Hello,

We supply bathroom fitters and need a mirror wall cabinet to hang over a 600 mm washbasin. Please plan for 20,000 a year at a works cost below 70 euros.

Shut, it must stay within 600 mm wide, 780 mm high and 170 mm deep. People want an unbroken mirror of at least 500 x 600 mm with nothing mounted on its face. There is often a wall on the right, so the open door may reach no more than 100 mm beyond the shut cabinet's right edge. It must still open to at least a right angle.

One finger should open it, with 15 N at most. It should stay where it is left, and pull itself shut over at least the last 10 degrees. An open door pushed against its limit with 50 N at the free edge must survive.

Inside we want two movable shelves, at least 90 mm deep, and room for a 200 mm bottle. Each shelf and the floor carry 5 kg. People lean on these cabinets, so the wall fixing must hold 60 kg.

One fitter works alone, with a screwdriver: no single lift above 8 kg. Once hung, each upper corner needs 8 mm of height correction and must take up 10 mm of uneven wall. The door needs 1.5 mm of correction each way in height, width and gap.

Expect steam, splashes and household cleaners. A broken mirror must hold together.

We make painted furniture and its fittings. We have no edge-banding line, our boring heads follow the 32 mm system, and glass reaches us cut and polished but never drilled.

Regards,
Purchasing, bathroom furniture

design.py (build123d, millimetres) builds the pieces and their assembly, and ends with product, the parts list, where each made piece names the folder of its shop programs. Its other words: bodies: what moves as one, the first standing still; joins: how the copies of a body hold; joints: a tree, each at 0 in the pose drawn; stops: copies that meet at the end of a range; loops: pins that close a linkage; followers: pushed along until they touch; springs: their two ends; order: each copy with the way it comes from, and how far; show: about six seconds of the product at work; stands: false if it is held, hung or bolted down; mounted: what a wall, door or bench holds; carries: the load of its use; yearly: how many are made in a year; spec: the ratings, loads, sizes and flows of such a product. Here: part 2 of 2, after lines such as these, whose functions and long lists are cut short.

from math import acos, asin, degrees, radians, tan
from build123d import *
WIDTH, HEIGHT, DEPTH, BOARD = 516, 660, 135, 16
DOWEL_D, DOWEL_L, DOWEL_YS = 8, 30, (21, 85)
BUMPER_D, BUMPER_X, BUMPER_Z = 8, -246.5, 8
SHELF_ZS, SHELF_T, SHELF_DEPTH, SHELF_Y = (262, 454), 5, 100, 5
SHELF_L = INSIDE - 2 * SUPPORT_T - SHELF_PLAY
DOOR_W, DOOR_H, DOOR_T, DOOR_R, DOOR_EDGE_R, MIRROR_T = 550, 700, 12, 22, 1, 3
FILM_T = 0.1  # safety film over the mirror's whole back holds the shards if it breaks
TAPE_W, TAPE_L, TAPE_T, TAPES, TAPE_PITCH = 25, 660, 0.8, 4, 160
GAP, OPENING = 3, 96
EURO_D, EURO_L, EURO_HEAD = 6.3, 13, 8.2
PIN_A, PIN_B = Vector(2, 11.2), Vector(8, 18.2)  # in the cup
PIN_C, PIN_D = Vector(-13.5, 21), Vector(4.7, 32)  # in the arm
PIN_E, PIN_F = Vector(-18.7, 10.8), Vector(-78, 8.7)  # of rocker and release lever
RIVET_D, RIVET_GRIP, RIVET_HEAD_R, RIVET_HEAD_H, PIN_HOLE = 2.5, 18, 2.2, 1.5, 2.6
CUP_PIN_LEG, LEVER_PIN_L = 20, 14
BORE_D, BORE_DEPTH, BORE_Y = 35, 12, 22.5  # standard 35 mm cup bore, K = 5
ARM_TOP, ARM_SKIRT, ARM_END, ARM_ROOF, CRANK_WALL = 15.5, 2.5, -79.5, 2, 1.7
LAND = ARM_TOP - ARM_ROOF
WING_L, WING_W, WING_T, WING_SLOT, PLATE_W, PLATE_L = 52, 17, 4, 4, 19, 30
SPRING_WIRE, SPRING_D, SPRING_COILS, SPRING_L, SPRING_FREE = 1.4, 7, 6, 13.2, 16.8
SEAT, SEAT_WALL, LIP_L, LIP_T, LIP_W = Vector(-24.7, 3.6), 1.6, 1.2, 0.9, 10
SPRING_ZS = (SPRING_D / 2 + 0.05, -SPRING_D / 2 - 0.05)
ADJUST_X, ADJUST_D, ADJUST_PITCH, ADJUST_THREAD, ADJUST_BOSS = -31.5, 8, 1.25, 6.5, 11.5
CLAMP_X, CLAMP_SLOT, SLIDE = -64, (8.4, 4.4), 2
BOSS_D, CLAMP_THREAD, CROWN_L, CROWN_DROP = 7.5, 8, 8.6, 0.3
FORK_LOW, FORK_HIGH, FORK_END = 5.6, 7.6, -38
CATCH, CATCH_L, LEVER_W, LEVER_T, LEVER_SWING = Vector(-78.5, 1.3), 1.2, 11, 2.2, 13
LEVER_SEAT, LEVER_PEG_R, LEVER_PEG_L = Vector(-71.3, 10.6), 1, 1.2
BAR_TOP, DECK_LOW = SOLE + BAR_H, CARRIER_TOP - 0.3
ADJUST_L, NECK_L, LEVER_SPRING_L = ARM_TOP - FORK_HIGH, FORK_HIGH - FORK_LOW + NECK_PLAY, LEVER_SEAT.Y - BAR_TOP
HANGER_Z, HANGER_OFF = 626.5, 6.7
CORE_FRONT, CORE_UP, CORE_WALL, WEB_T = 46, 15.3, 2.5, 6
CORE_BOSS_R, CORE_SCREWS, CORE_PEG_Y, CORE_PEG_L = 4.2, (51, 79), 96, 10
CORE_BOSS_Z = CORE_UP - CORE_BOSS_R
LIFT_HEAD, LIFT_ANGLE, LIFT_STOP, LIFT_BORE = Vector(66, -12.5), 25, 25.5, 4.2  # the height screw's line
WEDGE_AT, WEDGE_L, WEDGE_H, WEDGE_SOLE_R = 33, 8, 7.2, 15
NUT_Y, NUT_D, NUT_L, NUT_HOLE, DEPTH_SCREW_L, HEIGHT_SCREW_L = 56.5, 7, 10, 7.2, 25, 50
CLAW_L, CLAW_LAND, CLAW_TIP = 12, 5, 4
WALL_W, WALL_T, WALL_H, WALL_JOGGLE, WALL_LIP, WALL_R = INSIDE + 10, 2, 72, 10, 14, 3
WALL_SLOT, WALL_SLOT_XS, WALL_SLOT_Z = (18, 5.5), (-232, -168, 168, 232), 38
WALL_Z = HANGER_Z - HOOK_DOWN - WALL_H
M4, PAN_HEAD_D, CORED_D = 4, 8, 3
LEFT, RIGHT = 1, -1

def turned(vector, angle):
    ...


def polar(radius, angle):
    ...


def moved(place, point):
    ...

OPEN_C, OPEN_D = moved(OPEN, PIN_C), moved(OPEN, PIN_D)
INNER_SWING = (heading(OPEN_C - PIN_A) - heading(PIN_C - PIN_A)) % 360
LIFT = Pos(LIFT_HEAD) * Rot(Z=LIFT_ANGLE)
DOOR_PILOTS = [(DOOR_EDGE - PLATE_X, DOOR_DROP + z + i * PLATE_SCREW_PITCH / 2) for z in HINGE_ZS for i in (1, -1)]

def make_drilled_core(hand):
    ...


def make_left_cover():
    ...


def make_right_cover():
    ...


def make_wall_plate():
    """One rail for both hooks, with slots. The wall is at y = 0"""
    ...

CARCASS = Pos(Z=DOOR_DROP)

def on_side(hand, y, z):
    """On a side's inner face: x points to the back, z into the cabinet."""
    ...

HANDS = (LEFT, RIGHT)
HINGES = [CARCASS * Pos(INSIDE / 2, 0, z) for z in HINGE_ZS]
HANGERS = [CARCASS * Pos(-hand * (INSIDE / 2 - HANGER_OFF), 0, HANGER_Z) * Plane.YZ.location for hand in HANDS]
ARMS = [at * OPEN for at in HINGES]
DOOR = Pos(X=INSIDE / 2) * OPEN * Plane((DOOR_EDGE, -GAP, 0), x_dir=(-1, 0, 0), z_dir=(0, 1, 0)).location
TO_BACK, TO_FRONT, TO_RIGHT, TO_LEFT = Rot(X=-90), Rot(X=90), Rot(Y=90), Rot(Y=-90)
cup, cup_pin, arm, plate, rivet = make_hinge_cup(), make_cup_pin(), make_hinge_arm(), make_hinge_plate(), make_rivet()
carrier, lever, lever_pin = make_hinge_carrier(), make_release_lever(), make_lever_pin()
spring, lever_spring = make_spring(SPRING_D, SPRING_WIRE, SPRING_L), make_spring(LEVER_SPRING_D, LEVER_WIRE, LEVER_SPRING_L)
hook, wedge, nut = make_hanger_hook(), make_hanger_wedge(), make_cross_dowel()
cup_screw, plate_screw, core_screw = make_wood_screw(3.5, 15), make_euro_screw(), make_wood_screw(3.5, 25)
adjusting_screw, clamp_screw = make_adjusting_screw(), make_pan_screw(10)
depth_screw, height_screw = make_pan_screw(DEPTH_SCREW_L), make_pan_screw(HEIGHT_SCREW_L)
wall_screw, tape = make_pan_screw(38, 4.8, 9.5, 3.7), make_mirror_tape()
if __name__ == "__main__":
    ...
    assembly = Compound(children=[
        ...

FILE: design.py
        *[at * Pos(SEAT) * Pos(Z=z) * TO_RIGHT * spring for at in ARMS for z in SPRING_ZS],  # Hinge spring
        *[at * Pos(pin) * Pos(Z=RIVET_GRIP / 2) * rivet for at in ARMS for pin in (PIN_C, PIN_D, PIN_E)],  # Rivet
        *[at * carrier for at in ARMS],  # Hinge carrier
        *[at * lever for at in ARMS],  # Release lever

        *[at * Pos(PIN_F) * Pos(Z=-LEVER_PIN_L / 2) * lever_pin for at in ARMS],  # Lever pin
        *[at * Pos(LEVER_SEAT.X, BAR_TOP) * TO_BACK * lever_spring for at in ARMS],  # Lever spring
        *[at * Pos(ADJUST_X, FORK_HIGH) * TO_BACK * adjusting_screw for at in ARMS],  # Adjusting screw
        *[at * Pos(CLAMP_X, ARM_TOP) * TO_BACK * clamp_screw for at in ARMS],  # Clamp screw
        *[at * plate for at in ARMS],  # Hinge plate
        *[DOOR * Pos(x, y, WING_T) * plate_screw for x, y in DOOR_PILOTS],  # Plate screw
        on_side(LEFT, 0, HANGER_Z) * Pos(Z=HANGER_OFF) * make_drilled_core(LEFT),  # Left hanger core-1
        on_side(RIGHT, 0, HANGER_Z) * Pos(Z=HANGER_OFF) * make_drilled_core(RIGHT),  # Right hanger core-1
        *[on_side(h, y, HANGER_Z + CORE_BOSS_Z) * Pos(Z=2 * HANGER_OFF) * core_screw for h in HANDS for y in CORE_SCREWS],  # Core screw
        *[at * hook for at in HANGERS],  # Hanger hook
        *[at * wedge for at in HANGERS],  # Hanger wedge
        *[at * Pos(X=NUT_Y) * nut for at in HANGERS],  # Depth nut
        *[at * Pos(X=CORE_FRONT) * TO_LEFT * depth_screw for at in HANGERS],  # Depth screw
        *[at * LIFT * TO_LEFT * height_screw for at in HANGERS],  # Height screw
        on_side(LEFT, 0, HANGER_Z) * make_left_cover(),  # Left cover-1
        on_side(RIGHT, 0, HANGER_Z) * make_right_cover(),  # Right cover-1
        CARCASS * Pos(0, DEPTH, WALL_Z) * make_wall_plate(),  # Wall plate-1
        *[CARCASS * Pos(x, DEPTH - WALL_T, WALL_Z + WALL_SLOT_Z) * TO_FRONT * wall_screw for x in WALL_SLOT_XS],  # Wall screw
    ])


def copies(name, *numbers):
    return [f"{name}-{n}" for n in numbers]


def point(place, at):
    return list(moved(place, at))


def way(x, y):
    """A direction of the shut door, as it points when the door is open."""
    return list(turned(Vector(x, y), OPENING))


def put(names, direction, travel):
    return {"put": names, "from": direction, "travel": travel}


def made(folder, material, finish):
    return {"folder": folder, "material": material, "finish": finish}


UP, DOWN, FRONT, REAR, FROM_LEFT, FROM_RIGHT = [0, 0, 1], [0, 0, -1], [0, -1, 0], [0, 1, 0], [-1, 0, 0], [1, 0, 0]
WHITE, NICKEL, STEEL = "#f4f4f2 paint", "nickel", "zinc steel"
THREE, SIX = (1, 2, 3), range(1, 7)
TAPE_STRIPS = copies("Mirror tape", *range(1, TAPES + 1))
UP_THE_RAMP = [0, *tuple(polar(1, LIFT_ANGLE))[:2]]


def thread(male, d, pitch, start, end):
    return {"threads": [{"male": male, "d": d, "pitch": pitch, "from": list(start), "to": list(end)}]}


def hinge_steps(n):
    return {"group": f"hinge {n}", "steps": [
        {"group": f"carrier {n}", "steps": [
            {"put": [f"Hinge carrier-{n}"]},
            put([f"Lever spring-{n}"], way(0, 1), 15),
            put([f"Release lever-{n}"], way(0, 1), 20),
            put([f"Lever pin-{n}"], UP, 20)]},
        {"put": [f"Hinge arm-{n}"]},
        *[put([spring], way(1, 0), 40) for spring in copies("Hinge spring", 2 * n - 1, 2 * n)],
        put([f"Rocker-{n}"], way(1, 0), 40),
        put([f"Rivet-{3 * n}"], UP, 25),
        put([f"Inner link-{n}"], way(1, 0), 40),
        put([f"Outer link-{n}"], way(1, 0), 20),
        put(copies("Rivet", 3 * n - 2, 3 * n - 1), UP, 25),
        put([f"Hinge cup-{n}"], FROM_RIGHT, 60),
        put([f"Cup pin-{n}"], UP, 30),
        put([f"Adjusting screw-{n}"], way(0, 1), 15),
        put([f"@carrier {n}"], way(-1, 0), 60),
        put([f"Clamp screw-{n}"], way(0, 1), 20)]}


def hanger_steps(n, hand, inward):
    return [
        {"group": f"hanger {n}", "steps": [
            {"put": [f"{hand} hanger core-1"]},
            put([f"Hanger hook-{n}"], REAR, 70),
            put([f"Depth nut-{n}"], inward, 20),
            put([f"Depth screw-{n}"], FRONT, 30),
            put([f"Hanger wedge-{n}"], UP_THE_RAMP, 25),
            put([f"Height screw-{n}"], [-v for v in UP_THE_RAMP], 55)]},
        {"put": [f"{hand} side-1"]},
        put([f"@hanger {n}"], inward, 30),
        put(copies("Core screw", 2 * n - 1, 2 * n), inward, 30)]


product = {
    "name": "Mirror wall cabinet",
    "yearly": 20000,
    "pieces": {
        "Left side": made("left_side", "MDF", WHITE),
        "Right side": made("right_side", "MDF", WHITE),
        "Cross panel": made("cross_panel", "MDF", WHITE),
        "Back": made("back", "MDF", WHITE),
        "Door": made("door", "MDF", WHITE),
        "Shelf support": made("shelf_support", "PC", "clear"),
        "Hinge cup": made("hinge_cup", "zinc", NICKEL),
        "Cup pin": made("cup_pin", "steel C45", NICKEL),
        "Hinge arm": made("hinge_arm", "zinc", NICKEL) | thread(False, ADJUST_D, ADJUST_PITCH, (ADJUST_X, ARM_TOP, 0), (ADJUST_X, ARM_TOP - ADJUST_THREAD, 0)),
        "Hinge carrier": made("hinge_carrier", "zinc", NICKEL) | thread(False, M4, 0.7, (CLAMP_X, LAND, 0), (CLAMP_X, LAND - CLAMP_THREAD, 0)),
        "Hinge plate": made("hinge_plate", "zinc", NICKEL),
        "Release lever": made("release_lever", "zinc", NICKEL),
        "Adjusting screw": made("adjusting_screw", "cold-heading steel C10C", NICKEL) | thread(True, ADJUST_D, ADJUST_PITCH, (0, 0, ADJUST_L), (0, 0, 0)),
        "Inner link": made("inner_link", "alloy steel 42CrMo4", NICKEL),
        "Outer link": made("outer_link", "alloy steel 42CrMo4", NICKEL),
        "Rocker": made("rocker", "alloy steel 42CrMo4", NICKEL),
        "Hinge spring": made("hinge_spring", "spring steel", STEEL),
        "Lever spring": made("lever_spring", "spring steel", STEEL),
        "Left hanger core": made("left_hanger_core", "zinc", "zinc"),
        "Right hanger core": made("right_hanger_core", "zinc", "zinc"),
        "Hanger wedge": made("hanger_wedge", "zinc", "zinc") | thread(False, M4, 0.7, point(LIFT, (WEDGE_AT, 0)), point(LIFT, (WEDGE_AT + WEDGE_L, 0))),
        "Hanger hook": made("hanger_hook", "mild steel S235", STEEL),
        "Left cover": made("left_cover", "ABS", "#f4f4f0 plastic"),
        "Right cover": made("right_cover", "ABS", "#f4f4f0 plastic"),
        "Wall plate": made("wall_plate", "structural steel S355", STEEL),
        "Mirror": {"bought": f"silvered glass mirror {DOOR_W} x {DOOR_H} x {MIRROR_T}, polished edge, backed with bondable safety film {FILM_T}",
                   "material": "glass", "finish": "chrome", "grams": 2930},
        "Mirror tape": {"bought": f"double-sided foam mirror tape {TAPE_W} x {TAPE_T}, {TAPE_L} long", "material": "foam", "finish": "#303030 rubber", "grams": 2},
        "Shelf": {"bought": f"toughened glass {SHELF_L} x {SHELF_DEPTH} x {SHELF_T}, polished edge", "material": "glass", "finish": "#74c7a8 glass", "grams": 600},
        "Dowel": {"bought": f"beech dowel {DOWEL_D} x {DOWEL_L}", "material": "beech", "finish": "beech"},
        "Bumper": {"bought": f"FOOT {BUMPER_D}x{GAP}", "finish": "#e6e6e6 rubber"},
        "Rivet": {"bought": f"RIVET {RIVET_D}x{RIVET_GRIP}", "finish": NICKEL},
        "Cup screw": {"bought": "WOOD 3.5x15", "finish": NICKEL},
        "Lever pin": {"bought": f"ISO2338 {RIVET_D}x{LEVER_PIN_L}"},
        "Plate screw": {"bought": f"Euro screw {EURO_D} x {EURO_L}, countersunk", "material": "steel", "finish": NICKEL}
                       | thread(True, EURO_D, -1.8, (0, 0, -1), (0, 0, -EURO_L)),
        "Core screw": {"bought": "WOOD 3.5x25"},
        "Clamp screw": {"bought": "ISO7045 M4x10", "finish": NICKEL},
        "Depth screw": {"bought": f"ISO7045 M4x{DEPTH_SCREW_L}"},
        "Height screw": {"bought": f"pan head screw M4 x {HEIGHT_SCREW_L}, DIN 7985", "material": "steel", "finish": STEEL}
                        | thread(True, M4, 0.7, (0, 0, 0), (0, 0, -HEIGHT_SCREW_L)),
        "Depth nut": {"bought": f"cross dowel M4, {NUT_D} x {NUT_L}", "material": "steel", "finish": STEEL}
                     | thread(False, M4, 0.7, (-NUT_D / 2, 0, 0), (NUT_D / 2, 0, 0)),
        "Wall screw": {"bought": "TAPPING 4.8x38"},
    },

    "bodies": {
        "carcass": [],
        "door": ["Door-1", "Mirror-1", *TAPE_STRIPS, *copies("Plate screw", *SIX), *copies("Hinge spring", *SIX), *copies("Rivet", *range(1, 10)),
                 *[f"{name}-{n}" for name in ("Hinge arm", "Hinge carrier", "Lever pin", "Lever spring", "Hinge plate", "Adjusting screw", "Clamp screw")
                   for n in THREE]],
        **{f"{name.lower()} {n}": [f"{name}-{n}"] for name in ("Inner link", "Outer link", "Rocker", "Release lever") for n in THREE},
    },
    "joins": [
        *[[f"Dowel-{n + 1}", ("Left side-1", "Right side-1")[n // 4], "glue"] for n in range(8)],
        *[[f"Dowel-{n + 1}", f"Cross panel-{n // 2 % 2 + 1}", "glue"] for n in range(8)],
        *[[f"Bumper-{n}", "Left side-1", "glue"] for n in (1, 2)],
        *[[f"Shelf support-{n + 1}", ("Left side-1", "Right side-1")[n // 2 % 2], "press"] for n in range(8)],
        *[[f"Shelf-{n // 4 + 1}", f"Shelf support-{n + 1}", "rests"] for n in range(8)],
        *[[tape, face, "glue"] for tape in TAPE_STRIPS for face in ("Door-1", "Mirror-1")],
        # Each hook hangs by its claw on the plate's lip, and the carcass leans on the wall
        *[[f"Hanger hook-{n}", "Wall plate-1", "rests"] for n in (1, 2)],
        *[[f"{hand} cover-1", f"{hand} hanger core-1", "press"] for hand in ("Left", "Right")],
    ],
    "joints": [
        {"name": "open", "type": "hinge", "on": "carcass", "moves": "inner link 1", "at": point(HINGES[0], PIN_A), "axis": UP,
         "range": [-INNER_SWING, 0]},
        {"name": "arm", "type": "hinge", "on": "inner link 1", "moves": "door", "at": point(HINGES[0], OPEN_C), "axis": UP},
        *[{"name": f"inner {n}", "type": "hinge", "on": "carcass", "moves": f"inner link {n}", "at": point(HINGES[n - 1], PIN_A), "axis": UP} for n in (2, 3)],
        *[{"name": f"outer {n}", "type": "hinge", "on": "carcass", "moves": f"outer link {n}", "at": point(HINGES[n - 1], PIN_B), "axis": UP} for n in THREE],
        *[{"name": f"rock {n}", "type": "hinge", "on": "door", "moves": f"rocker {n}", "at": point(ARMS[n - 1], PIN_E), "axis": UP, "range": [-1, 12]} for n in THREE],
        *[{"name": f"release {n}", "type": "hinge", "on": "door", "moves": f"release lever {n}", "at": point(ARMS[n - 1], PIN_F), "axis": UP,
           "range": [-LEVER_SWING, 0]} for n in THREE],
    ],
    "followers": [{"joint": f"rock {n}", "between": [f"Rocker-{n}", f"Inner link-{n}"], "toward": 1} for n in THREE],
    "loops": [
        *[{"between": [f"outer link {n}", "door"], "at": point(HINGES[n - 1], OPEN_D), "axis": UP} for n in THREE],
        *[{"between": [f"inner link {n}", "door"], "at": point(HINGES[n - 1], OPEN_C), "axis": UP} for n in (2, 3)],
    ],
    "stops": [
        {"joint": "open", "at": 0, "between": ["Hinge arm-1", "Hinge cup-1"]},
        {"joint": "open", "at": -INNER_SWING, "between": ["Door-1", "Bumper-2"]},
        *[{"joint": f"release {n}", "at": at, "between": [f"Release lever-{n}", f"{other}-{n}"]}
          for n in THREE for at, other in ((0, "Hinge plate"), (-LEVER_SWING, "Hinge carrier"))],
    ],
    "springs": [
        *[{"copy": f"Hinge spring-{2 * n - 1 + i}", "from": ["door", point(ARMS[n - 1], SEAT + (0, 0, z))],
           "to": [f"rocker {n}", point(ARMS[n - 1], SEAT + (SPRING_L, 0, z))]} for n in THREE for i, z in enumerate(SPRING_ZS)],
        *[{"copy": f"Lever spring-{n}", "from": ["door", point(ARMS[n - 1], (LEVER_SEAT.X, BAR_TOP))],
           "to": [f"release lever {n}", point(ARMS[n - 1], LEVER_SEAT)]} for n in THREE],
    ],
    "order": [
        *hanger_steps(2, "Right", FROM_LEFT),
        put(copies("Dowel", 5, 6, 7, 8), FROM_LEFT, 20),
        put(copies("Cross panel", 1, 2), FROM_LEFT, 30),
        put(["Back-1"], FROM_LEFT, WIDTH),
        put(copies("Dowel", 1, 2, 3, 4), FROM_LEFT, 30),
        {"group": "left side", "steps": hanger_steps(1, "Left", FROM_RIGHT)},
        put(["@left side"], FROM_LEFT, 40),
        put(["Left cover-1"], FROM_RIGHT, 30),
        put(["Right cover-1"], FROM_LEFT, 30),
        *[step for n in THREE for step in (hinge_steps(n), {"put": [f"@hinge {n}"], "path": [[-BORE_DEPTH, -0.2, 0], [-40, -10, 0]]})],
        put(copies("Cup screw", *SIX), FROM_LEFT, 25),
        {"group": "door", "steps": [
            {"put": ["Door-1"]},
            put(TAPE_STRIPS, way(0, -1), 30),
            put(["Mirror-1"], way(0, -1), 30),
            put(copies("Hinge plate", *THREE), way(0, 1), 30),
            put(copies("Plate screw", *SIX), way(0, 1), 25)]},
        # The plates push the release levers back, and these snap shut behind them
        {"put": ["@door"], "path": [way(5, -5), way(0, -25)]},
        put(copies("Bumper", 1, 2), FRONT, 20),
        {"group": "wall", "steps": [{"put": ["Wall plate-1"]}, put(copies("Wall screw", 1, 2, 3, 4), FRONT, 45)]},
        {"put": ["@wall"], "path": [[0, 0, -CLAW_L - 2], [0, 30, 0]]},
        put(copies("Shelf support", 1, 2, 5, 6), FROM_RIGHT, 20),
        put(copies("Shelf support", 3, 4, 7, 8), FROM_LEFT, 20),
        {"put": copies("Shelf", 1, 2), "path": [[0, 0, 2], [0, -120, 0]]},
    ],
    "show": [{"move": {"open": -INNER_SWING}, "seconds": 3}, {"move": {"open": 0}, "seconds": 3}],
    "carries": [{"on": [f"Shelf-{n}"], "newtons": 50} for n in (1, 2)],
    "spec": {"size": [None, None, DOOR_H],
             "loads": [*[{"on": side, "newtons": 400, "way": DOWN} for side in ("Left side-1", "Right side-1")],
                       {"on": "Door-1", "newtons": 50, "way": way(0, -1), "at": point(DOOR, (DOOR_W - 10, DOOR_H / 2, 0))}]},
    "stands": False,
    "mounted": ["Wall plate-1", *copies("Wall screw", 1, 2, 3, 4)],
}
